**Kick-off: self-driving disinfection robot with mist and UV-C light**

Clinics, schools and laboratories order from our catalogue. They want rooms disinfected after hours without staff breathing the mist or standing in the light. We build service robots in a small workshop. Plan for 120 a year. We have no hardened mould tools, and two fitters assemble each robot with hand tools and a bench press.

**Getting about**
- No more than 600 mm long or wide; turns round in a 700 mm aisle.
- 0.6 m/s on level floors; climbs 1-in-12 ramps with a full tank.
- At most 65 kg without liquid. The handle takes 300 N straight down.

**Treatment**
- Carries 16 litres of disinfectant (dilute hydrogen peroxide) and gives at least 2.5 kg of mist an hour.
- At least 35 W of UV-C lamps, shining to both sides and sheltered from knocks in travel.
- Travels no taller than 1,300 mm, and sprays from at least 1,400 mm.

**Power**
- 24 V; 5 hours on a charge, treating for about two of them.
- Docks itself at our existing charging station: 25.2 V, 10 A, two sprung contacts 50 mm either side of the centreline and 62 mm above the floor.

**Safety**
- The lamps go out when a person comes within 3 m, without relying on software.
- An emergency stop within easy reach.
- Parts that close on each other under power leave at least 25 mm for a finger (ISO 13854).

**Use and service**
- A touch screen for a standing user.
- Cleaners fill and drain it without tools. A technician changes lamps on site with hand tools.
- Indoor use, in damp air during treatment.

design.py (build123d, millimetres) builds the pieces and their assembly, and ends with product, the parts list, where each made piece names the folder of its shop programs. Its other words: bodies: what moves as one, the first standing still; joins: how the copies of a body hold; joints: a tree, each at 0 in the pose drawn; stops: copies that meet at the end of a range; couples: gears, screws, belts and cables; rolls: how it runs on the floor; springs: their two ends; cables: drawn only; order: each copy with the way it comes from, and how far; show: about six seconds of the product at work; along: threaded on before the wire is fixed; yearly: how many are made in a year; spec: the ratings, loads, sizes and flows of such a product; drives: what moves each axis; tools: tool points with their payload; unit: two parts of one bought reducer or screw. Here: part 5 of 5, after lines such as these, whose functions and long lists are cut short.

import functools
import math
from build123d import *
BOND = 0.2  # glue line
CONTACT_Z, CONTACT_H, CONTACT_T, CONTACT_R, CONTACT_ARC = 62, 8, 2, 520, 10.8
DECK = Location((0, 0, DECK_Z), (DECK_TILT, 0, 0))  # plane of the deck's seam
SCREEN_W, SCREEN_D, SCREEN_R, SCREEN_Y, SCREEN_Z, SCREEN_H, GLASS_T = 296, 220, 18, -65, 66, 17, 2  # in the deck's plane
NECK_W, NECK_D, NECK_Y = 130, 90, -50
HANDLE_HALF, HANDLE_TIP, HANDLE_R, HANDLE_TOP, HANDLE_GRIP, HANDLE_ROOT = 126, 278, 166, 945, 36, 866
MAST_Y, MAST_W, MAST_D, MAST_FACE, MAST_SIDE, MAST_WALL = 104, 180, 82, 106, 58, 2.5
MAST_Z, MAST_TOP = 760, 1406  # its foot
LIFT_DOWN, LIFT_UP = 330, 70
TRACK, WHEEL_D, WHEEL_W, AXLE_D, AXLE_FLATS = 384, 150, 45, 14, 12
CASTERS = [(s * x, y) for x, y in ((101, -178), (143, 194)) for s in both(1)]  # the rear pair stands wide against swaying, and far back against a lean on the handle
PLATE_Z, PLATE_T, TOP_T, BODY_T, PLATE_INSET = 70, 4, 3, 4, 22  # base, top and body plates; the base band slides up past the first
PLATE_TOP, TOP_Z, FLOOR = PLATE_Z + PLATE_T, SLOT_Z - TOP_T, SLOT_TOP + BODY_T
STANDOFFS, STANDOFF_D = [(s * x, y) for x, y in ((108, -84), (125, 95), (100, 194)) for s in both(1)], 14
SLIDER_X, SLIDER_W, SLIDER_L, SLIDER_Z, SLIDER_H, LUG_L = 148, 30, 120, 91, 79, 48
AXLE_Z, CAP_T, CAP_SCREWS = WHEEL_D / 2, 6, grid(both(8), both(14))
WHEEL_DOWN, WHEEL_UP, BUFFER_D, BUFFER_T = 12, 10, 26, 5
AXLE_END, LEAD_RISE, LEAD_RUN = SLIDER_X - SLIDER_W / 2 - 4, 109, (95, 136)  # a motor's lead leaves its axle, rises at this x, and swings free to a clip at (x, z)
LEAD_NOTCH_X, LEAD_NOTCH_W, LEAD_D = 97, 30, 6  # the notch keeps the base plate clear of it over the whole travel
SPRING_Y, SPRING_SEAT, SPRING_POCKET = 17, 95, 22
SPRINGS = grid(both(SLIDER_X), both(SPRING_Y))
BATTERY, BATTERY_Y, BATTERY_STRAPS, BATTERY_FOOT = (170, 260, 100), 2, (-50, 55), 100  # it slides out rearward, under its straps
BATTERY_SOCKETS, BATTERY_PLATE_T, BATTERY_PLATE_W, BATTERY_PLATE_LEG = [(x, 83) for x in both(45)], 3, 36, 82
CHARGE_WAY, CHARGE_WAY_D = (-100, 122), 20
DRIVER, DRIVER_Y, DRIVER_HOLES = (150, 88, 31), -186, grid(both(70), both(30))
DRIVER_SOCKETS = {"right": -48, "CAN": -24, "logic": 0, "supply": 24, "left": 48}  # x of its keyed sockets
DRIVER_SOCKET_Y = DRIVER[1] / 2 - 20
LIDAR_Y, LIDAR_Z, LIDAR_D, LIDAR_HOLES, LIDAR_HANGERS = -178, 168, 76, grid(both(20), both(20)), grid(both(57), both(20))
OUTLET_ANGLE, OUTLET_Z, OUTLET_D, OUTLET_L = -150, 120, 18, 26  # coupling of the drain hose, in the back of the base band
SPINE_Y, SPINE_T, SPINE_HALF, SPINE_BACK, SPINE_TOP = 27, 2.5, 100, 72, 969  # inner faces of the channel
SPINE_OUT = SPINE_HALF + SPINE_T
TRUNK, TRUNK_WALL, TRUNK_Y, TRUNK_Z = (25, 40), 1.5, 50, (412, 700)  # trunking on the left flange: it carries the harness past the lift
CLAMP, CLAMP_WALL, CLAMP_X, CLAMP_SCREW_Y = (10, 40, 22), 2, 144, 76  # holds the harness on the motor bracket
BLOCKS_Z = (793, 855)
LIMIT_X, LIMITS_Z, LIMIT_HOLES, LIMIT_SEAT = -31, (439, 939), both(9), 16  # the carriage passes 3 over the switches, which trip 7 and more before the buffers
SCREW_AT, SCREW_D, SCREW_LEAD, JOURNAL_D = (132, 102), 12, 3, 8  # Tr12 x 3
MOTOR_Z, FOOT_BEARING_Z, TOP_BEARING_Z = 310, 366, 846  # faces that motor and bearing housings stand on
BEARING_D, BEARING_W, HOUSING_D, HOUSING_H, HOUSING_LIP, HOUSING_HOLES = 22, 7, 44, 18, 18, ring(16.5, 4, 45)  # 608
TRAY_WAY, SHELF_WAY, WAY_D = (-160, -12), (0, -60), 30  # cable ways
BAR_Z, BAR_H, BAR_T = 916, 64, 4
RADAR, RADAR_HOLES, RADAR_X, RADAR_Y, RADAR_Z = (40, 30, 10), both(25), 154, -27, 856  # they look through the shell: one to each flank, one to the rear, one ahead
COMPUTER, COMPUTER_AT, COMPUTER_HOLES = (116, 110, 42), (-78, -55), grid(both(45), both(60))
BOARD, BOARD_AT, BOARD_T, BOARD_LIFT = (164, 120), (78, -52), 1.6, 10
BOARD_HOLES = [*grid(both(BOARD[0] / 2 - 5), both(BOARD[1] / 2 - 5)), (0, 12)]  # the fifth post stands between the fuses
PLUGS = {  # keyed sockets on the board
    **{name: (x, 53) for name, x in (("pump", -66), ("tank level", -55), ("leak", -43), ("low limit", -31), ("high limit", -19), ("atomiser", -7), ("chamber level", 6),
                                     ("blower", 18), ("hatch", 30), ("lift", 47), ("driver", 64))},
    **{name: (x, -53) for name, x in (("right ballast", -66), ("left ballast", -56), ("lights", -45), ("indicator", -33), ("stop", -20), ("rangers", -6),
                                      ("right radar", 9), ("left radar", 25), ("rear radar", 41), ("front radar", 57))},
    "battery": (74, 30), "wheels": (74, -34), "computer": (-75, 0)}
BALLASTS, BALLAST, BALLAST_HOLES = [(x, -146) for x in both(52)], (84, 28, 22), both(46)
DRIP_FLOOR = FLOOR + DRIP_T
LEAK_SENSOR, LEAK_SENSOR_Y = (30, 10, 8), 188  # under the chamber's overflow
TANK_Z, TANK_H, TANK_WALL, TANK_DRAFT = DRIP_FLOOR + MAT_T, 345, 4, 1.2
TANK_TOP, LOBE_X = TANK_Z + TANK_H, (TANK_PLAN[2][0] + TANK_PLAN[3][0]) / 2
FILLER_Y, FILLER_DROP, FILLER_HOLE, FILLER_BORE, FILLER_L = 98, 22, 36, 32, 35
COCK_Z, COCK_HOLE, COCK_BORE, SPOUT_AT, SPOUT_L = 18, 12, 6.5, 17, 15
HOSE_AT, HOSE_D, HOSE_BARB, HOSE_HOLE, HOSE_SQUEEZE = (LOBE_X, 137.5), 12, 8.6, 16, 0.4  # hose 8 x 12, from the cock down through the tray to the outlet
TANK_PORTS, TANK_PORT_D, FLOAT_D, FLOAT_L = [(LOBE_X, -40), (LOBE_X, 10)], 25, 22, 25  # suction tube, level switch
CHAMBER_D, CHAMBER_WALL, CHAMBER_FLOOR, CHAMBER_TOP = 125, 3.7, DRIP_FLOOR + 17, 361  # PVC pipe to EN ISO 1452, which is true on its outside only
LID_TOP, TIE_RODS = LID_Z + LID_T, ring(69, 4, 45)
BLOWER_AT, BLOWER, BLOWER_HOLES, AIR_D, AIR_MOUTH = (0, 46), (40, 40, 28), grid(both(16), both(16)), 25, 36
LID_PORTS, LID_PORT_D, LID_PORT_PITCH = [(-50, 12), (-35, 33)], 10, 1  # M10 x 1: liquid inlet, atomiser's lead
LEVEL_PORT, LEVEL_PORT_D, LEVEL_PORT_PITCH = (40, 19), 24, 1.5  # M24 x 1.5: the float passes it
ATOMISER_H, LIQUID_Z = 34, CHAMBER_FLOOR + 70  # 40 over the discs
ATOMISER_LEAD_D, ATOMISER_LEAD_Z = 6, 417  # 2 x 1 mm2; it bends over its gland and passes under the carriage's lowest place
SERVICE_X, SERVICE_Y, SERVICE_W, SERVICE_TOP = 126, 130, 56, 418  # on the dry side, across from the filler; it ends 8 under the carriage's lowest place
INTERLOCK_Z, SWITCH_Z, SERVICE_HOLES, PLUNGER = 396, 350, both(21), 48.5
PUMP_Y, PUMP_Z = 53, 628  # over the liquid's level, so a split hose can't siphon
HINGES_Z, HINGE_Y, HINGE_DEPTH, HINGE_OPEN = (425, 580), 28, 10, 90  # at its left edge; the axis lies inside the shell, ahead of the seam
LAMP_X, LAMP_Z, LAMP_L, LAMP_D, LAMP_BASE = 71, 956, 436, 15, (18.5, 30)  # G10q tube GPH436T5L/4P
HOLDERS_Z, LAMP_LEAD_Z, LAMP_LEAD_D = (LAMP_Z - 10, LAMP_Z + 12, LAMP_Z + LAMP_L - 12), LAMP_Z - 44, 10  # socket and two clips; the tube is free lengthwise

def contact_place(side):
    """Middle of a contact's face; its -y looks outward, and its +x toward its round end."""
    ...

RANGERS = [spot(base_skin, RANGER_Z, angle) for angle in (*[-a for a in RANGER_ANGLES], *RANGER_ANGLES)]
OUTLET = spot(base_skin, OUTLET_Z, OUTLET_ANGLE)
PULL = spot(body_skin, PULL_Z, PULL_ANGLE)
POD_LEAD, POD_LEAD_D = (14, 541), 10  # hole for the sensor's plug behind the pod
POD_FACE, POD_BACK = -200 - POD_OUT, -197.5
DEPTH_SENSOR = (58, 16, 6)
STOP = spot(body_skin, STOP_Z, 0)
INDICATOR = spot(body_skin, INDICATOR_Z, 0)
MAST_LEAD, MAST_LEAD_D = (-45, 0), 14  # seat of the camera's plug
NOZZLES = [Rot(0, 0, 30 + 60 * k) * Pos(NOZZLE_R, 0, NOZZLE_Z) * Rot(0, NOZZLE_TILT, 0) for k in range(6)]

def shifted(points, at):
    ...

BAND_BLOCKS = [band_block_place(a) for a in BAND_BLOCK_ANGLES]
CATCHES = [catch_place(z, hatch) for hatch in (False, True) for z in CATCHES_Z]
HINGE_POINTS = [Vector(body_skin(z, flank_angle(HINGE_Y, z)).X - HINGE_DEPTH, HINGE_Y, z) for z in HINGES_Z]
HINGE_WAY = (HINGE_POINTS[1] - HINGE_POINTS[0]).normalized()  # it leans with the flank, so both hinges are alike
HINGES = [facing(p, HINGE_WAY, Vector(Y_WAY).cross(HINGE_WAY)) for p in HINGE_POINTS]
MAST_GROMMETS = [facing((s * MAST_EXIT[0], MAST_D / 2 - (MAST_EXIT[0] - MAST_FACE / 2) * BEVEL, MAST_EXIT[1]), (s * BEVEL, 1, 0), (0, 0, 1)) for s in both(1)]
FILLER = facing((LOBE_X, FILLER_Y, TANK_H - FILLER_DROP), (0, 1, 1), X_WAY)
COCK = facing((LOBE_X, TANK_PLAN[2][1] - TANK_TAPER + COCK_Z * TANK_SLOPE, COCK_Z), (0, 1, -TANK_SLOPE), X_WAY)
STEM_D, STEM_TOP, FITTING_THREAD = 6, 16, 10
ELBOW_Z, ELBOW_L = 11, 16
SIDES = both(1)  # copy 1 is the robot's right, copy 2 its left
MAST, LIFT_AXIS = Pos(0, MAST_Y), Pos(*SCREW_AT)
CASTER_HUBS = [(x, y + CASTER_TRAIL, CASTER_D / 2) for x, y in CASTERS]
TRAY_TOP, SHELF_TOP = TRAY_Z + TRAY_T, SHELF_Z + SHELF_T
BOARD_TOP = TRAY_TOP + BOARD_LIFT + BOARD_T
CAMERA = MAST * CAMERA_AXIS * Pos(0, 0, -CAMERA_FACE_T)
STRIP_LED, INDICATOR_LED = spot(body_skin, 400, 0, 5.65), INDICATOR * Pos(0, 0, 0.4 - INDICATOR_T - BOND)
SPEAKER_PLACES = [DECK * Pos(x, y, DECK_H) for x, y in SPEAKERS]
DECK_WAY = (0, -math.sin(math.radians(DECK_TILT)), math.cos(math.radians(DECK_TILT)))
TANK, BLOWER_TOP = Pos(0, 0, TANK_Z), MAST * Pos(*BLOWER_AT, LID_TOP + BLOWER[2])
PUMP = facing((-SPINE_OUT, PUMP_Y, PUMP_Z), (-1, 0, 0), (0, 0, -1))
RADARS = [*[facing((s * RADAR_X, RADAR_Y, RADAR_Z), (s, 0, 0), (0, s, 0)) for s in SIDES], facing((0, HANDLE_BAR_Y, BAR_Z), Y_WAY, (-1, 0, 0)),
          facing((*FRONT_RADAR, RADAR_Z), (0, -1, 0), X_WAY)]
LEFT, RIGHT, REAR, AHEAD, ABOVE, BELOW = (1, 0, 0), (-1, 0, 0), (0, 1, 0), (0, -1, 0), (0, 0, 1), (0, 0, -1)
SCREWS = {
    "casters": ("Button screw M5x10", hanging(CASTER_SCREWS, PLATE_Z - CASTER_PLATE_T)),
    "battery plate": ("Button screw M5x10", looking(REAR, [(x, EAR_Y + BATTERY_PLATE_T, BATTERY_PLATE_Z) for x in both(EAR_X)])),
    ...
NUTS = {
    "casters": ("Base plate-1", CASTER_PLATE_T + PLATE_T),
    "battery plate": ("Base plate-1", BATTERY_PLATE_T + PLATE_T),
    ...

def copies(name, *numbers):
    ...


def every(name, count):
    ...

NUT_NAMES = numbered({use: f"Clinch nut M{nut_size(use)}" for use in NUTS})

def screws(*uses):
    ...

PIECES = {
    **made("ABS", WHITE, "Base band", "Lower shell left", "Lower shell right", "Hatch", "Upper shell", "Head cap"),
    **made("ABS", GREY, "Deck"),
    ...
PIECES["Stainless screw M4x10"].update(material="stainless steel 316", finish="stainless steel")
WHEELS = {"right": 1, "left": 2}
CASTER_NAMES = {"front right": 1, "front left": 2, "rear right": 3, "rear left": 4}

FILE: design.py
BODIES = {
    "chassis": ["Base plate-1"],
    **{f"{side} slider": [f"Slider-{k}", f"Axle cap-{k}", f"Hub stator-{k}", *copies("Slider bush", *range(k, 9, 2)), *screws(f"{side} axle")] for side, k in WHEELS.items()},
    **{f"{side} wheel": [f"Hub wheel-{k}"] for side, k in WHEELS.items()},
    **{f"{name} fork": [f"Caster fork-{k}"] for name, k in CASTER_NAMES.items()},
    **{f"{name} caster": [f"Caster wheel-{k}"] for name, k in CASTER_NAMES.items()},
    "lidar head": ["Lidar head-1"],
    "screw": ["Lead screw-1", "Lock nut-1", "Coupling-1", "Lift motor shaft-1", *every("Bearing inner ring", 3), *screws("coupling")],
    "hatch": ["Hatch-1", "Hatch brace-1", "Hatch pull-1", *every("Hinge arm", 2), *copies("Catch block", 3, 4), *copies("Magnet", 3, 4)],
    "mast": ["Carriage-1", "Mast pad-1", "Lead nut-1", "Mast-1", "Mast duct-1", "Head gland-1", "Mist pan-1", "Head bowl-1", "Head ring-1", "Head cap-1", "Camera face-1", "Camera-1", "Camera plug-1",
             *[c for name in ("Rail block", "Mast grommet", "Lamp cover", "Lamp window", "Window seal", "Reflector", "Reflector grommet", "Lamp", "Lamp socket") for c in every(name, 2)],
             *every("Lamp clip", 4), *every("Insert M3", 4), *every("Nozzle", 6), *NUT_NAMES["right lamp cover"], *NUT_NAMES["left lamp cover"],
             *screws("carriage", "lead nut", "mast foot", "mast ties", "head", "head ring", "right lamp", "left lamp", "right lamp cover", "left lamp cover")],
}


def joined(how, host, *guests):
    return [[guest, host, how] for guest in guests]


TANK_STEMS, SEAM_STRAPS = ("Suction tube-1", "Tank level switch-1"), ("Hatch sill-1", "Hatch lintel-1")
JOINS = [
    *[[f"Slider bush-{j}", f"Slider-{k}", "glue"] for k in (1, 2) for j in range(k, 9, 2)],  # retaining compound, cured with the posts in place
    *[[f"Wheel buffer-{k + j}", f"Guide post-{k}", "press"] for k in range(1, 5) for j in (0, 4)],
    *[[f"Strap pad-{k}", host, "glue"] for k, host in enumerate((*every("Tank strap", 2), "Battery plate-1"), 1)],
    *[[nut, sheet, "press"] for use, (sheet, _) in NUTS.items() for nut in NUT_NAMES[use]],
    *joined("glue", "Base band-1", *every("Band block", 4), *every("Ranger", 6)),
    *joined("glue", "Skirt-1", "Charging block-1"),
    *joined("glue", "Charging block-1", *every("Contact", 2)),
    *joined("glue", "Body plate-1", "Slot light guide-1", "Slot LED strip-1", "Drip tray-1"),
    *joined("glue", "Drip tray-1", "Drain pipe-1", "Leak sensor-1", "Chamber floor-1", "Tank mat-1"),
    *joined("press", "Drip tray-1", "Drip tray grommet-1"),
    *joined("press", "Electronics tray-1", *every("Board standoff", len(BOARD_HOLES))),
    *[[f"Bearing inner ring-{k}", "Lead screw-1", "press"] for k in (1, 2, 3)],
    *[[f"Window seal-{k}", f"{name}-{k}", "glue"] for k in (1, 2) for name in ("Lamp window", "Lamp cover")],
    *[[f"Lead clip-{k}", f"Standoff-{k}", "clamp"] for k in (1, 2)],
    *[[f"Lamp clip-{k + j}", f"Lamp-{k}", "clamp"] for k in (1, 2) for j in (0, 2)],
    *joined("glue", "Carriage-1", "Mast pad-1"),
    *joined("glue", "Riser-1", "Duct gland-1"),
    *joined("press", "Chamber lid-1", "Riser seal-1"),
    *joined("glue", "Head gland-1", "Mast duct-1", "Mist pan-1"),
    *joined("glue", "Head bowl-1", "Camera plug-1"),
    *joined("press", "Head ring-1", *every("Insert M3", 4)),  # melted in
    *joined("glue", "Head cap-1", "Head ring-1", "Mist pan-1", *every("Nozzle", 6)),
    *joined("glue", "Camera face-1", "Head bowl-1", "Camera-1"),
    *joined("glue", "Chamber-1", "Chamber floor-1", "Overflow-1"),
    *joined("glue", "Air hood-1", "Inlet seal-1"),
    *joined("press", "Air hood-1", "Air filter-1"),
    *joined("weld", "Tank-1", "Filler neck-1", "Drain cock-1"),  # spin welded
    *joined("press", "Filler neck-1", "Filler plug-1"),
    *joined("press", "Tank-1", *every("Tank grommet", 2)),
    *[[stem, f"Tank grommet-{k}", "press"] for k, stem in enumerate(TANK_STEMS, 1)],
    *joined("glue", "Lower shell left-1", "Band left-1", "Strip foot-1", "Strip lens-1", "Sensor pod-1", "Hatch sill-1", "Hatch lintel-1", "Hinge block-1"),
    *joined("glue", "Lower shell right-1", "Band right-1", "Strip foot-1", "Strip lens-1", "Sensor pod-1", "Hatch sill-1", "Hatch lintel-1", *copies("Catch block", 1, 2)),
    *joined("glue", "Hatch-1", "Hatch brace-1", "Hatch pull-1", *every("Hinge arm", 2), *copies("Catch block", 3, 4)),
    *joined("glue", "Hinge block-1", *every("Hinge pin", 2)),
    *[[f"Magnet-{k}", f"Catch block-{k}", "glue"] for k in range(1, 5)],
    *joined("glue", "Strip lens-1", "Strip LED-1"),
    *joined("glue", "Sensor pod-1", "Depth sensor-1"),
    *joined("glue", "Upper shell-1", "Fascia frame-1", "Deck-1"),
    *joined("snap", "Fascia frame-1", "Fascia-1"),
    *joined("glue", "Indicator lens-1", "Fascia-1", "Indicator LED-1"),
    *joined("glue", "Deck-1", "Brow-1", "Collar-1", "Top panel-1"),
    *joined("glue", "Top panel-1", *every("Speaker", 2)),
    *joined("glue", "Collar-1", "Wiper-1"),
    *joined("glue", "Screen housing-1", "Panel seal-1"),
    *joined("press", "Handle-1", *every("Handle sleeve", 4)),
]


def hinge(name, on, moves, at, axis):
    return {"name": name, "type": "hinge", "on": on, "moves": moves, "at": list(at), "axis": list(axis)}


JOINTS = [
    *[{"name": f"{side} suspension", "type": "slide", "on": "chassis", "moves": f"{side} slider", "at": [s * SLIDER_X, 0, SLIDER_Z], "axis": [0, 0, 1],
       "range": [-WHEEL_DOWN, WHEEL_UP]} for side, s in zip(WHEELS, SIDES)],
    *[hinge(f"{side} wheel", f"{side} slider", f"{side} wheel", (s * TRACK / 2, 0, AXLE_Z), LEFT) for side, s in zip(WHEELS, SIDES)],
    *[hinge(f"{name} swivel", "chassis", f"{name} fork", (*at, PLATE_Z - 9), ABOVE) for name, at in zip(CASTER_NAMES, CASTERS)],
    *[hinge(f"{name} caster", f"{name} fork", f"{name} caster", at, LEFT) for name, at in zip(CASTER_NAMES, CASTER_HUBS)],
    {"name": "lift", "type": "slide", "on": "chassis", "moves": "mast", "at": [0, SPINE_Y + 8, sum(BLOCKS_Z) / 2], "axis": [0, 0, 1], "range": [-LIFT_DOWN, LIFT_UP]},
    hinge("lift screw", "chassis", "screw", (*SCREW_AT, FOOT_BEARING_Z + BEARING_W), ABOVE),
    hinge("lidar", "chassis", "lidar head", (0, LIDAR_Y, LIDAR_Z + 26), ABOVE),
    {**hinge("hatch", "chassis", "hatch", HINGE_POINTS[0], -HINGE_WAY), "range": [0, HINGE_OPEN], "holds_by": ["Magnet-3", "Magnet-1"]},
]


# ---------------------------------------------------------------- cables and hoses
def cable(d, *corners, finish="black rubber", moving=("chassis", 0)):
    """A cable along straight legs with round bends; its first legs, as many as moving says, go with that body."""
    p = [Vector(*corner) for corner in corners]
    ways = [(b - a).normalized() for a, b in zip(p, p[1:])]
    legs = [[p[0]]]
    for corner, before, after in zip(p[1:], ways, ways[1:]):
        reach = 3.3 * d * math.tan(math.radians(before.get_angle(after)) / 2)
        legs[-1].append(corner - before * reach)
        legs.append([corner + after * reach])
    legs[-1].append(p[-1])
    through = [[moving[0] if k < moving[1] else "chassis", [round(v, 1) for v in q], [round(v, 3) for v in way]]
               for k, (leg, way) in enumerate(zip(legs, ways)) for q in (leg if (leg[1] - leg[0]).dot(way) > 2 else leg[:1] if k == 0 else leg[1:])]
    return {"d": d, "finish": finish, "through": through}


def plug(name, height, aside=0):
    """Down from this height into a socket of the power board."""
    x, y = shifted([PLUGS[name]], BOARD_AT)[0]
    return (x, y + aside, height), (x, y + aside, BOARD_TOP)


def on(place, x, y, z):
    return tuple((place * Pos(x, y, z)).position)


def in_mast(*points):
    return [(x, MAST_Y + y, z) for x, y, z in points]


def slack(first, second):
    """One cable from two runs, with a free bow between them."""
    return {**first, "through": first["through"] + second["through"]}


def mast_loop(side, rise, out):
    """From the foot of a dry cell out of the mast's back, through the hanging loop and up again to the handle bar, to which it is tied."""
    (x0, y0, z), (x, y, _) = [on(MAST * MAST_GROMMETS[side > 0], rise, 0, depth) for depth in (-19 - rise, out)]
    return (x0, y0, z + 30), (x0, y0, z), (x, y, z), (x, y, 630), (side * 100, y, 630), (side * 100, y, LOOP_TOP)


def lane(row, k, start=0):
    """A lead's way up beside the motor bracket, through the clamp on top of it and up the trunking, in one of two rows of five; it ends where it turns to the board."""
    x, y, z = SPINE_OUT + 9 + 8 * row, TRUNK_Y + 7 * (k - 2), FOOT_BEARING_Z + 7 + 8 * row
    outer = 2 * CLAMP_X - SPINE_OUT - 17 + 8 * row
    return [(outer, y, 335), (outer, y, z), (x, y, z), (x, y, lane_top(row, k))][start:]


def lane_top(row, k):
    return TRUNK_Z[1] + 18 + 6 * k + 30 * (1 - row)


def from_driver(name, z):
    """Up from a socket of the wheel driver."""
    return [(DRIVER_SOCKETS[name], DRIVER_Y + DRIVER_SOCKET_Y, height) for height in (PLATE_TOP + DRIVER[2] + 9, z)]


BATTERY_BACK, PORT_Z = BATTERY_Y + BATTERY[1] / 2 + 8, TRAY_TOP + 28
COMPUTER_LEFT, COMPUTER_RIGHT, COMPUTER_FRONT = COMPUTER_AT[0] + COMPUTER[0] / 2, COMPUTER_AT[0] - COMPUTER[0] / 2, COMPUTER_AT[1] - COMPUTER[1] / 2
BALLAST_TOP, LOOP_TOP, SOCKET_Z = TRAY_TOP + BALLAST[2], BAR_Z - BAR_H / 2 - 3, PLATE_TOP + BATTERY_SOCKETS[0][1]
CABLES = [
    # battery's plus to the main switch and on to the board, its minus straight to the board; 4 mm2 each
    cable(4.5, (49, BATTERY_BACK, SOCKET_Z), (49, 170, SOCKET_Z), (135, 150, SOCKET_Z), (174, 108, SOCKET_Z), (174, 108, 270), (168, 146, 270),
          (SERVICE_X - 8, 146, 270), (SERVICE_X - 8, 146, SWITCH_Z - 23), finish="red rubber"),
    cable(4.5, (SERVICE_X + 8, 146, SWITCH_Z - 23), (SERVICE_X + 8, 146, 300), (168, 140, 300), (168, 100, 310), *lane(0, 4), *plug("battery", lane_top(0, 4), -3), finish="red rubber"),
    cable(4.5, (41, BATTERY_BACK, SOCKET_Z), (41, 178, SOCKET_Z), (139, 155, SOCKET_Z), (182, 103, SOCKET_Z), (182, 103, 255), *lane(1, 3), *plug("battery", lane_top(1, 3), 3)),
    # charging contacts, under the base plate, to the battery's charge socket
    *[cable(3.5, on(contact_place(s), 0, CONTACT_T, 0), (s * 48, -228, CONTACT_Z), (s * 30, -200, 55), (s * 3 - 30, -100, 55), (CHARGE_WAY[0] + s * 3, CHARGE_WAY[1], 55),
            (CHARGE_WAY[0] + s * 3, CHARGE_WAY[1], SOCKET_Z), (-84, 170 - s * 3, SOCKET_Z), (-45 - s * 4, 170 - s * 3, SOCKET_Z), (-45 - s * 4, BATTERY_BACK, SOCKET_Z), finish=colour)
      for s, colour in ((-1, "black rubber"), (1, "red rubber"))],
    # wheel driver: two-core supply, CAN, logic supply with the stop signal, and the two motors with their Hall sensors and encoders
    cable(7, *from_driver("supply", 146), (110, -152, 146), (123, -100, 146), (123, 72, 146), (174, 96, 146), (174, 96, 245), *lane(1, 2), *plug("wheels", lane_top(1, 2)), finish="red rubber"),
    cable(4, *from_driver("CAN", 156), (108, -152, 156), (123, -100, 156), (123, 74, 156), (165, 100, 156), (165, 100, 250), *lane(0, 2), (112, 4, lane_top(0, 2)), (0, -30, 760), (0, -30, PORT_Z), (COMPUTER_LEFT, -30, PORT_Z)),
    cable(4, *from_driver("logic", 128), (16, -140, 128), (104, -140, 128), (123, -100, 128), (123, 70, 128), (184, 92, 128), (184, 92, 240), *lane(1, 1), *plug("driver", lane_top(1, 1))),

    *[slack(cable(LEAD_D, (s * AXLE_END, 0, AXLE_Z), (s * LEAD_RISE, 0, AXLE_Z), (s * LEAD_RISE, 0, AXLE_Z + 24), moving=(f"{side} slider", 2)),
            cable(LEAD_D, *[(s * LEAD_RUN[0], y, LEAD_RUN[1]) for y in (STANDOFFS[0][1] + 6, -152)], *from_driver(side, LEAD_RUN[1])[::-1]))
      for side, s in zip(WHEELS, SIDES)],
    # lidar and rangers
    cable(4, (0, LIDAR_Y + LIDAR_D / 2, 181), (0, -115, 181), (94, -62, 181), (100, 45, 166), (165, 90, 166), (165, 90, 245), *lane(0, 1), (112, 10, lane_top(0, 1)), (-6, -20, 754), (-6, -20, PORT_Z), (COMPUTER_LEFT, -20, PORT_Z)),
    *[cable(3, on(RANGERS[a], 7, 0, -11), on(RANGERS[a], 20, 0, -13), on(RANGERS[b], -20, 0, -13), on(RANGERS[b], -7, 0, -11)) for a, b in ((2, 1), (1, 0), (0, 3), (3, 4), (4, 5))],
    cable(4, on(RANGERS[5], 7, 0, -11), on(RANGERS[5], 25, 0, -14), (232, -70, 150), (232, 40, 160), (173, 84, 168), (173, 84, 240), *lane(1, 0), (170, 0, lane_top(1, 0)), (164, -100, 716), *plug("rangers", 716)),
    # lift motor with its encoder, limit switches, hatch switch
    cable(5, (SCREW_AT[0] + 7.8, SCREW_AT[1] - 14, 231), (*lane(0, 0)[0][:2], 231), *lane(0, 0, 1), *plug("lift", lane_top(0, 0))),
    cable(3, (LIMIT_X - 7, 40, LIMITS_Z[0]), (-58, 40, LIMITS_Z[0]), (-58, 40, 730), (-58, 10, 730), *plug("low limit", 730)),
    cable(3, (LIMIT_X - 7, 40, LIMITS_Z[1]), (-52, 40, LIMITS_Z[1]), (-52, 40, 770), (-52, 2, 770), *plug("high limit", 770)),
    cable(4, (SERVICE_X + 15, 139, INTERLOCK_Z - 15), (166, 134, INTERLOCK_Z - 15), *lane(1, 4, 1), *plug("hatch", lane_top(1, 4))),
    # pump, atomiser, blower, level switches, leak sensor
    cable(4, on(PUMP, -15, -18, 16), on(PUMP, -94, -18, 16), (-118, 4, 722), *plug("pump", 722)),
    cable(ATOMISER_LEAD_D, *in_mast((-30, 28, CHAMBER_FLOOR + ATOMISER_H), (-30, 28, 300), (*LID_PORTS[1], 330), (*LID_PORTS[1], ATOMISER_LEAD_Z)),
          (-37, 68, ATOMISER_LEAD_Z), (52, 42, ATOMISER_LEAD_Z), (52, 42, 728), *plug("atomiser", 728)),
    cable(3, *in_mast((*LEVEL_PORT, LID_TOP + 5), (*LEVEL_PORT, 400)), (62, 100, 400), (62, 42, 400), (62, 42, 734), (62, 16, 734), *plug("chamber level", 734)),
    cable(3, *in_mast((20, BLOWER_AT[1], 395), (70, BLOWER_AT[1], 395)), (70, 42, 395), (70, 42, 740), (70, 16, 740), *plug("blower", 740)),
    cable(3, (*TANK_PORTS[1], TANK_TOP + STEM_TOP), (*TANK_PORTS[1], 605), (*TRAY_WAY, 635), (*TRAY_WAY, 714), *plug("tank level", 714)),
    cable(3, (12, LEAK_SENSOR_Y, DRIP_FLOOR + BOND + LEAK_SENSOR[2]), (12, LEAK_SENSOR_Y, 262), (74, 170, 262), (74, 38, 262), (44, 36, 290), (44, 36, 726), *plug("leak", 726)),
    # hoses, tied on their barbs: tank to pump, pump to chamber
    cable(6, (*TANK_PORTS[0], TANK_TOP + STEM_TOP), (*TANK_PORTS[0], PUMP_Z - 8), on(PUMP, 8, 72, 16), on(PUMP, 8, 45, 16), finish="white rubber"),
    cable(6, on(PUMP, -8, 45, 16), on(PUMP, -8, 67, 16), (-68, -14, 624), (-68, 46, 622), (-68, 46, LID_TOP + ELBOW_Z),
          *in_mast(*[(LID_PORTS[0][0], LID_PORTS[0][1] - y, LID_TOP + ELBOW_Z) for y in (38, ELBOW_L)]), finish="white rubber"),
    # drain hose, clipped on its barbs: cock to outlet; and the filler plug's tether
    slack(cable(HOSE_D, on(TANK * COCK, 0, SPOUT_L, SPOUT_AT), (*HOSE_AT, TOP_Z - 8), finish="white rubber"), cable(HOSE_D, on(OUTLET, 0, 0, -OUTLET_L - 3), on(OUTLET, 0, 0, -OUTLET_L))),
    cable(2, *[on(TANK * FILLER, x, 0, z) for x, z in ((FILLER_HOLE / 2 + 1, 8), (42, 8), (42, FILLER_L + 4), (FILLER_BORE / 2 + 6, FILLER_L + 4))], finish="blue rubber"),
    # ballasts and lamps, head camera
    *[cable(4, (x, BALLASTS[0][1], BALLAST_TOP), (x, BALLASTS[0][1], 702), *plug(f"{side} ballast", 702)) for side, x in zip(WHEELS, (-22, 30))],
    cable(4, *in_mast((-LAMP_X, 0, LAMP_Z - 20), (-LAMP_X, 0, LAMP_LEAD_Z), (-43, 0, LAMP_LEAD_Z), (-43, 0, 880)), *mast_loop(-1, 2.2, 19),
          (-140, 110, LOOP_TOP), (-150, 0, 765), (-150, -40, 765), (-80, -146, 765), (-80, -146, BALLAST_TOP), moving=("mast", 6)),
    cable(4, *in_mast((LAMP_X, 0, LAMP_Z - 20), (LAMP_X, 0, LAMP_LEAD_Z), (43, 0, LAMP_LEAD_Z), (43, 0, 880)), *mast_loop(1, 0, 19),
          (150, 132, LOOP_TOP), (171, 100, 874), (178, 10, 790), (160, -100, 772), (75, -146, 772), (75, -146, BALLAST_TOP), moving=("mast", 6)),
    cable(3, on(CAMERA, 0, 2, -24), *in_mast((0, -33, 1419), (-28, -33, 1423), (*MAST_LEAD, 1426), (*MAST_LEAD, MAST_TOP + 7)), moving=("mast", 4)),
    cable(4, *in_mast((*MAST_LEAD, MAST_TOP - 6), (*MAST_LEAD, 1360), (-50, 15, 920)), *mast_loop(-1, -2.2, 25),
          (-146, 114, LOOP_TOP), (-162, 0, 745), (-160, -50, 720), (-160, -50, PORT_Z), (COMPUTER_RIGHT, -50, PORT_Z), moving=("mast", 5)),
    # radars: supply and contact
    *[cable(4, on(radar, 0, -RADAR[1] / 2, 6), on(radar, 0, -55, 6), *way, *plug(f"{side} radar", z)) for side, radar, way, z in (
        ("right", RADARS[0], [(-100, -112, 782)], 782), ("left", RADARS[1], [], 796), ("front", RADARS[3], [], 788))],
    cable(4, on(RADARS[2], 0, -RADAR[1] / 2, 6), (0, 172, 874), (108, 166, 872), (164, 114, 872), (172, 10, 780), *plug("rear radar", 780)),
    # computer's supply, screen, speakers, depth sensor
    cable(4, (COMPUTER_LEFT, BOARD_AT[1], PORT_Z), *plug("computer", PORT_Z)),
    cable(5, on(DECK, 0, NECK_Y, SCREEN_Z + SCREEN_H - 8), on(DECK, 0, NECK_Y, 15), (0, -56, 860), (-2, -64, 760), (-2, -64, PORT_Z), (COMPUTER_LEFT, -64, PORT_Z)),
    *[cable(3, on(speaker, -s * 14, 0, -18), on(speaker, -s * 30, 0, -18), (s * 45, -60, 900), (s * 7, -66, 900), (s * 7, -66, 850), (-8, -84 + s * 5, 760), (-8, -84 + s * 5, PORT_Z),
            (COMPUTER_LEFT, -84 + s * 5, PORT_Z)) for s, speaker in zip(SIDES, SPEAKER_PLACES)],
    cable(4, (POD_LEAD[0], POD_FACE + DEPTH_SENSOR[2], POD_LEAD[1]), (POD_LEAD[0], -176, POD_LEAD[1]), (POD_LEAD[0], -176, 690), (-50, -150, 690), (-50, -128, PORT_Z), (-50, COMPUTER_FRONT, PORT_Z)),
    # stop button and lights; the fascia's two leads have slack, so that it comes away while they are plugged
    cable(4, on(STOP, 0, 0, -48), on(STOP, 0, 0, -70), (-40, -125, 810), (-40, -160, 750), (40, -160, 750), *plug("stop", 750)),
    cable(3, on(INDICATOR_LED, 0, 0, -3), on(INDICATOR_LED, 0, 0, -20), (-50, -150, 725), (-40, -120, 720), *plug("indicator", 720)),
    cable(2.5, (0, -241, 211), (0, -226, 211), (0, -226, 245), (0, -192, 300), on(STRIP_LED, 0, -70, -1.5), on(STRIP_LED, 0, -50, -1.5)),
    cable(2.5, on(STRIP_LED, 0, 50, -1.5), on(STRIP_LED, 0, 62, -1.5), (-8, -178, 490), (-8, -178, 712), *plug("lights", 712)),
]


# ---------------------------------------------------------------- order of assembly
def put(names, way=None, travel=30, **more):
    step = {"put": [names] if isinstance(names, str) else names, **more}
    return {**step, "from": [round(v, 4) for v in way], "travel": travel} if way else step


def drive(*uses):
    """Screws go in along their own axes."""
    return [put(screws(use), tuple(Plane(SCREWS[use][1][0]).z_dir), int(SCREWS[use][0].split("x")[-1]) + 2) for use in uses]


def one_by_one(names, places, travel, way=1):
    return [put(name, tuple(Plane(place).z_dir * way), travel) for name, place in zip(names, places)]


def group(name, steps, way=None, travel=30, **more):
    return [{"group": name, "steps": steps}, put("@" + name, way, travel, **more)]


def clinched(sheet):
    """A sheet, and its nuts pressed in from the side away from their screws."""
    ways = {}
    for use in [use for use, (host, _) in NUTS.items() if host == sheet]:
        for nut, place in zip(NUT_NAMES[use], SCREWS[use][1]):
            ways.setdefault(tuple(round(-v, 4) for v in Plane(place).z_dir), []).append(nut)
    return [put(sheet), *[put(nuts, way, 6) for way, nuts in ways.items()]]


def catch(k):
    """A block with its magnet, bonded to the inside of a cover."""
    return group(f"catch {k}", [put(f"Catch block-{k}"), put(f"Magnet-{k}", tuple(Plane(CATCHES[k - 1]).x_dir), 6)], tuple(-Plane(CATCHES[k - 1]).z_dir), 20)


def wheel_unit(side, k):
    return group(f"{side} wheel unit", [
        put(f"Slider-{k}"), put(copies("Slider bush", k, k + 2), BELOW, 35), put(copies("Slider bush", k + 4, k + 6), ABOVE, 35),
        put([f"Hub stator-{k}", f"Hub wheel-{k}"], BELOW, 180), put(f"Axle cap-{k}", BELOW), *drive(f"{side} axle"),
        put(copies("Guide post", k, k + 2), ABOVE, 110), put(copies("Wheel buffer", k + 4, k + 6), ABOVE), put(copies("Wheel buffer", k, k + 2), BELOW)], ABOVE, 100)


def lamp_unit(side, k, s):
    return group(f"{side} lamp unit", [
        put(f"Reflector-{k}"), put(f"Reflector grommet-{k}", (s, 0, 0), 10), put([f"Lamp socket-{k}", *copies("Lamp clip", k, k + 2)], (s, 0, 0)), *drive(f"{side} lamp"),
        put(f"Lamp-{k}", ABOVE, 470)], ABOVE, 660)


def lamp_cover(side, k, s):
    return [*group(f"{side} lamp cover", [put(f"Lamp cover-{k}"), put(f"Window seal-{k}", (-s, 0, 0), 10), put(f"Lamp window-{k}", (-s, 0, 0), 10)], (s, 0, 0)), *drive(f"{side} lamp cover")]


def tank_strap(k):
    return group(f"tank strap {k}", [put(f"Tank strap-{k}"), put(f"Strap pad-{k}", BELOW, 20)], ABOVE, 400)


ORDER = [
    *clinched("Base plate-1"), put("Base plate grommet-1", ABOVE, 10),
    *[put([f"Caster plate-{k}", f"Caster fork-{k}", f"Caster wheel-{k}"], BELOW) for k in range(1, 5)], *drive("casters"),
    put(every("Skirt spacer", 4), BELOW), *drive("skirt spacers"),
    *wheel_unit("right", 1), *wheel_unit("left", 2), *drive("guide post feet"), put(every("Wheel spring", 4), ABOVE, 80),
    put(every("Battery strap", 2), ABOVE, 120), *drive("battery straps"), put(every("Battery stop", 2), ABOVE), *drive("battery stops"),
    put("Wheel driver-1", ABOVE, 120), *drive("driver"),
    put(every("Standoff", 6), ABOVE, 120), *drive("standoff feet"), put(every("Lead clip", 2), ABOVE, 60),
    *group("top of the base", [
        *clinched("Top plate-1"), put(["Top plate grommet-1", "Hose grommet-1"], ABOVE, 10),
        *group("lidar", [put("Lidar bracket-1"), put(["Lidar base-1", "Lidar head-1"], ABOVE), *drive("lidar")], BELOW, 40), *drive("lidar hangers")], ABOVE, 150),
    *drive("guide post heads"), put(every("Slot spacer", 6), ABOVE), put("Slot liner-1", ABOVE, 40),
    *group("body plate", [
        *clinched("Body plate-1"), put(["Body plate grommet-1", "Slot grommet-1"], ABOVE, 10), put("Slot light guide-1", BELOW), put("Slot LED strip-1", BELOW),
        put(every("Lower post", 2), ABOVE), *drive("frame post feet")], ABOVE, 40),
    *drive("body plate"), *group("drip tray", [put("Drip tray-1"), put("Drip tray grommet-1", ABOVE, 10)], ABOVE, 450), put("Drain pipe-1", ABOVE, 240),
    put(["Tank mat-1", "Leak sensor-1"], ABOVE, 450),
    *group("mist chamber", [
        put("Chamber floor-1"), put("Atomiser-1", ABOVE), *drive("atomiser"), put("Chamber-1", ABOVE, 60), put("Overflow-1", REAR, 10), *drive("tie rods"), put("Lid gasket-1", ABOVE),
        *group("lid", [put("Chamber lid-1"), put("Riser seal-1", ABOVE, 10), put("Baffle-1", BELOW), *drive("baffle"),
                       put(["Dip tube-1", "Lid gland-1", "Chamber level switch-1"], ABOVE, 160)], ABOVE, 150),
        put(every("Nut M5", 4), ABOVE, 15)], ABOVE, 90),
    *group("lift", [
        *clinched("Spine-1"), put("Rail-1", REAR, 60), *drive("rail"), put(every("Limit switch", 2), REAR, 60), *drive("limit switches"),
        *group("lift drive", [
            *clinched("Motor bracket-1"),
            *group("gearmotor", [put(["Lift motor-1", "Lift motor shaft-1"]), put("Coupling-1", ABOVE), put(screws("coupling")[0], LEFT, 10)], BELOW, 70), *drive("motor")], LEFT, 30),
        *drive("motor bracket"), put("Harness clamp-1", ABOVE), *drive("harness clamp"), put("Trunking-1", LEFT, 60), *drive("trunking"),
        put("Rail block-1", ABOVE, 210), put("Rail block-2", ABOVE, 150), put(every("Lift buffer", 2), REAR, 40), *drive("lift buffers"),
        # all three bearings are pressed on at the bench, by their inner rings, with the screw's other end on the anvil and its middle in a steady
        *group("lead screw", [
            put(["Lead screw-1", "Lead nut-1"]),
            *group("foot bearing", [put("Bearing housing-1"), *[put([f"Bearing inner ring-{k}", f"Bearing outer ring-{k}"], BELOW, 20) for k in (2, 1)]], BELOW, 50),
            put("Lock nut-1", BELOW), put("Carriage-1", ABOVE, 220), *drive("lead nut"), *group("top bracket", clinched("Top bracket-1"), ABOVE, 130),
            put(["Bearing inner ring-3", "Bearing outer ring-3"], ABOVE, 20), put("Bearing housing-2", ABOVE, 30), *drive("top housing")], path=[[0, 0, 50], [0, 100, 0]]),
        # nut and foot housing get their last turn with the carriage down, the top housing with it up
        *drive("carriage", "top bracket"), put(screws("coupling")[1], LEFT, 10), *drive("foot housing"), put("Mast pad-1", REAR, 20)], ABOVE, 200),
    *drive("spine"),
    *group("riser", [put("Riser-1"), *group("duct gland", [put("Duct gland-1"), put("Duct seal-1", ABOVE, 10)], ABOVE, 20)], ABOVE, 420),
    put("Riser clip-1", path=[[0, -26, 0], [0, 0, 25], [-62.5, 0, 0], [0, 200, 0]]),
    *[put(name, path=[[0, 0, 30], [s * 32.5, 0, 0], [0, 200, 0]]) for name, s in zip(screws("riser clip"), SIDES)],
    *group("tank", [
        put("Tank-1"), *one_by_one(["Filler neck-1", "Filler plug-1", "Drain cock-1"], [FILLER, FILLER, COCK], 20),
        *[step for k, stem in enumerate(TANK_STEMS, 1) for step in group(f"tank stem {k}", [put(stem), put(f"Tank grommet-{k}", ABOVE)], ABOVE, 350)]], ABOVE, 750),
    *tank_strap(1), *tank_strap(2), *drive("tank strap feet", "tank strap heads"), put("Pump-1", RIGHT, 60), *drive("pump"),
    *group("service bracket", clinched("Service bracket-1"), REAR, 100), *drive("service bracket"), put(["Hatch switch-1", "Main switch-1"], REAR, 60), *drive("service units"),
    *group("electronics", [
        *clinched("Electronics tray-1"), put(every("Board standoff", len(BOARD_HOLES)), BELOW, 15), put("Tray grommet-1", ABOVE, 10),
        put(["Power board-1", *every("Ballast", 2)], ABOVE, 50), *drive("board", "ballasts")], path=[[0, -4.5, 0], [0, 0, 320]]),
    *drive("tray", "frame posts"), put("Computer-1", ABOVE, 320), *drive("computer"), put(every("Upper post", 2), ABOVE), put("Trunking lid-1", LEFT, 80),
    *group("mast", [*clinched("Mast-1"), *one_by_one(every("Mast grommet", 2), MAST_GROMMETS, 10), *lamp_unit("right", 1, -1), *lamp_unit("left", 2, 1),
                    *lamp_cover("right", 1, -1), *lamp_cover("left", 2, 1)], ABOVE, 700),
    *drive("mast foot", "mast ties"),
    *group("shelf", [
        *clinched("Top shelf-1"), put("Shelf grommet-1", ABOVE, 10), *one_by_one(copies("Radar", 1, 2), RADARS, 10), put("Radar-4", AHEAD, 10), *drive("right radar", "left radar", "front radar"),
        *group("screen bracket", [*clinched("Screen bracket-1"), put("Screen grommet-1", DECK_WAY, 10)], ABOVE), *drive("screen bracket")], path=[[0, -6, 0], [0, 0, 140]]),
    *drive("shelf", "frame post heads"),
    *group("handle bar", [*clinched("Handle bar-1"), put("Radar-3", REAR, 10), *drive("rear radar")], REAR, 140), *drive("handle bar right", "handle bar left"),
    *group("base band", [
        put("Base band-1"), *one_by_one(every("Ranger", 6), RANGERS, 10, -1), *[put(f"Band block-{k}", tuple(Plane(p).y_dir), 20) for k, p in enumerate(BAND_BLOCKS, 1)]], BELOW, 220),
    *drive("band blocks"), *one_by_one(["Drain outlet-1"], [OUTLET], 35),
    put("Drain outlet nut-1", path=[[round(-23.5 * v, 2) for v in Plane(OUTLET).z_dir], [0, 0, 44], [70, 4, 0], [0, 90, 0]]),  # by the battery's door
    *group("skirt", [put("Skirt-1"), *group("charging block", [put("Charging block-1"), put(every("Contact", 2), AHEAD, 10)], ABOVE, 60)], BELOW, 95), *drive("skirt"),
    *group("lower body", [
        put("Lower shell left-1"), put("Strip foot-1", RIGHT, 60), *group("strip lens", [put("Strip lens-1"), put("Strip LED-1", REAR, 10)], RIGHT, 40),
        *group("sensor pod", [put("Sensor pod-1"), put("Depth sensor-1", AHEAD, 10)], RIGHT, 60), put("Band left-1", RIGHT, 220),
        *group("right half", [put("Lower shell right-1"), put("Band right-1", LEFT, 220), *catch(1), *catch(2)], RIGHT, 60),
        put(list(SEAM_STRAPS), AHEAD)], ABOVE, 1230),
    *one_by_one(screws("band"), SCREWS["band"][1], 12),
    *group("hinges", [put("Hinge block-1"), put(every("Hinge arm", 2), tuple(-Plane(HINGES[0]).x_dir), 20), put(every("Hinge pin", 2), tuple(HINGE_WAY), 45)],
           path=[[-3, 0, 0], [0, 62, 0], [90, 0, 0]]),  # by the hatch's opening
    put("Blower-1", REAR, 90), *group("air hood", [put("Air hood-1"), put("Air filter-1", REAR, 15), put("Inlet seal-1", REAR, 10)], REAR, 90), *drive("blower"),
    *group("upper body", [
        put("Upper shell-1"), put("Fascia frame-1", REAR, 40), put("Deck-1", DECK_WAY, 60), put("Brow-1", AHEAD, 40),
        *group("collar", [put("Collar-1"), put("Wiper-1", ABOVE, 10)], ABOVE, 70)], ABOVE, 900),
    *group("handle", [put("Handle-1"), put(every("Handle sleeve", 4), AHEAD, 35)], REAR, 60), put(every("Washer M6", 4), REAR, 10), *drive("handle"),
    *group("top panel", [put("Top panel-1"), put(every("Speaker", 2), [-v for v in DECK_WAY])], DECK_WAY, 40),
    *group("neck bracket", clinched("Neck bracket-1"), DECK_WAY), *drive("neck bracket"),
    *group("fascia", [put("Fascia-1"), put(["Stop button-1", "Stop mushroom-1"], tuple(Plane(STOP).z_dir), 55), put("Stop button nut-1", tuple(-Plane(STOP).z_dir), 50),
                      put("Indicator lens-1", tuple(Plane(INDICATOR).z_dir), 10), put("Indicator LED-1", REAR, 10)], AHEAD, 70), *drive("fascia"),
    *group("screen", [put("Screen housing-1"), put("Panel seal-1", DECK_WAY, 10), put("Touch panel-1", DECK_WAY), *drive("panel"),
                      put("Screen neck-1", [-v for v in DECK_WAY]), *drive("neck")], DECK_WAY),
    *drive("right neck lock", "left neck lock"),
    *group("head bowl", [put("Head bowl-1"), put("Camera plug-1", ABOVE, 40), *group("camera", [put("Camera face-1"), put("Camera-1", REAR, 10)], AHEAD, 40)], ABOVE, 70), *drive("head"),
    *group("mist head", [
        put("Head cap-1"), *one_by_one(every("Nozzle", 6), NOZZLES, 12), put("Mist pan-1", BELOW),
        *group("head ring", [put("Head ring-1"), put(every("Insert M3", 4), BELOW, 10)], BELOW), put("Head gland-1", BELOW), put("Mast duct-1", BELOW)], ABOVE, 700),
    put(screws("head ring"), BELOW, 70),
    put("Battery-1", REAR, 400), *group("battery plate", [put("Battery plate-1"), put("Strap pad-3", AHEAD, 10)], REAR, 140), *drive("battery plate"),
    put("Battery door-1", REAR, 50), *drive("battery door"),
    *group("hatch", [put("Hatch-1"), put("Hatch brace-1", AHEAD, 160), *one_by_one(["Hatch pull-1"], [PULL], 20), *catch(3), *catch(4)], REAR, 200),  # bonded to the hinges' feet, on shims in its gap that hold its free edge 1.5 high
]

product = {
    "name": "Mist and UV-C disinfection robot",
    "yearly": 120,
    "pieces": PIECES,
    "bodies": BODIES,
    "joins": JOINS,
    "joints": JOINTS,
    "stops": [
        *[{"joint": f"{side} suspension", "at": at, "between": [f"Slider-{k}", f"Wheel buffer-{k + j}"]} for side, k in WHEELS.items() for at, j in ((-WHEEL_DOWN, 0), (WHEEL_UP, 4))],
        *[{"joint": "lift", "at": at, "between": [f"Rail block-{k}", f"Lift buffer-{k}"]} for k, at in ((1, -LIFT_DOWN), (2, LIFT_UP))],
        {"joint": "hatch", "at": 0, "between": ["Catch block-3", "Catch block-1"]}, {"joint": "hatch", "at": HINGE_OPEN, "between": ["Hinge arm-1", "Hinge block-1"]}],
    "couples": [{"follows": "lift screw", "drive": "lift", "ratio": -360 / SCREW_LEAD, "between": ["Lead screw-1", "Lead nut-1"], "unit": True}],
    "springs": [{"copy": f"Wheel spring-{k}", "from": ["chassis", [x, y, TOP_Z]], "to": ["left slider" if x > 0 else "right slider", [x, y, SPRING_SEAT]]} for k, (x, y) in enumerate(SPRINGS, 1)],
    "rolls": {"along": [0, -1, 0], "wheels": [*[[f"{side} wheel", f"Hub wheel-{k}"] for side, k in WHEELS.items()], *[[f"{name} caster", f"Caster wheel-{k}"] for name, k in CASTER_NAMES.items()]]},
    "drives": [
        *[{"joint": f"{side} wheel", "by": [f"Hub stator-{k}", f"Hub wheel-{k}"], "rated": 5, "peak": 12, "speed": 535} for side, k in WHEELS.items()],
        {"joint": "lift", "by": ["Lift motor-1", "Lift motor shaft-1"], "rated": 150, "peak": 180, "speed": 20},  # the bridge's current limit sets the peak; going down it is switched to 0.4 of that
        {"joint": "lidar", "by": ["Lidar base-1", "Lidar head-1"], "rated": 0.005, "peak": 0.01, "speed": 3600}],
    "tools": [{"on": "Tank-1", "at": [0, -60, TANK_Z + TANK_H / 2], "payload_kg": 16}],
    # Rails. Battery, 24 V 45 Ah, 30 A through the main switch to the power board; charged at 25.2 V 10 A through the two contacts.
    #   Always on, 24 V, fuse 5 A: computer, and through it the touch panel; the wheel driver's logic; the four radars (0.06 A each); 5 V 2 A converter for controller, rangers, switches, encoder and lights.
    #   Behind two stop relays in series, 24 V, fuse 25 A: wheel driver (2 x 6 A rated, 2 x 12 A peak), lift bridge (limited to 0.8 A going up, 0.3 A going down),
    #   the pump's bridge (0.2 A), and the switches of atomiser (6.3 A), two ballasts (1 A each) and blower (0.25 A).
    # Each relay's coil runs through a contact of its own in the stop button and in the hatch switch. A resistor charges the rail before they close,
    #   and the controller reads the voltage behind each relay, so a welded contact bars the next start.
    # Each hub motor has one hybrid cable (phases, Hall sensors, encoder) to the wheel driver, which the computer leads by CAN. It starts at 0.5 m/s2;
    #   on the stop signal it brakes at 1.2 m/s2 into its resistor and then shorts the motors. With the main switch off the wheels run free, for pushing.
    # The lift motor and its encoder, the limit, level and hatch switches, the leak sensor, the radars and the rangers' bus end on the board.
    #   Lidar, cameras, touch panel and speakers end on the computer. The chamber's upper float breaks one of the pump's leads behind its bridge;
    #   a diode across the float lets the pump still run backwards, to empty the chamber into the tank.
    # The screw locks itself and the wheels brake electrically, so no brake needs an output. Lamp and camera leads hang in two loops behind the mast.
    # The lamps light only with the mast up and nobody in sight of the cameras; the four radars' contacts, in series, switch them off without the controller.
    #   The radars get no word from the controller. They take the robot's own motion for a person, so the lamps burn only at rest.
    "cables": CABLES,
    "order": ORDER,
    "show": [
        {"move": {"lift": -LIFT_DOWN, "lidar": 360}, "seconds": 1.2},
        {"move": {"roll": 500, "lidar": 1080}, "seconds": 1.6},
        {"move": {"lift": LIFT_UP, "lidar": 1800}, "seconds": 1.6},
        {"light": True, "seconds": 0.6},
        {"move": {"roll": 900, "lift": 0, "lidar": 2520}, "seconds": 1.4}],
    "spec": {"size": [538, 538, 1500], "grams": 50000, "volts": 24, "watts": 180, "run_hours": 5,  # watts is a shift's mean; with all running it is 300
             "loads": [{"on": "Handle-1", "newtons": 300, "way": list(BELOW), "at": [0, HANDLE_TIP - 12, HANDLE_TOP]}],
             "flows": [{"of": "air", "bar": 0.002, "in": on(MAST, *BLOWER_AT, LID_TOP - 2), "out": on(MAST * NOZZLES[0], 0, 0, 2), "bore": 10}]},
}
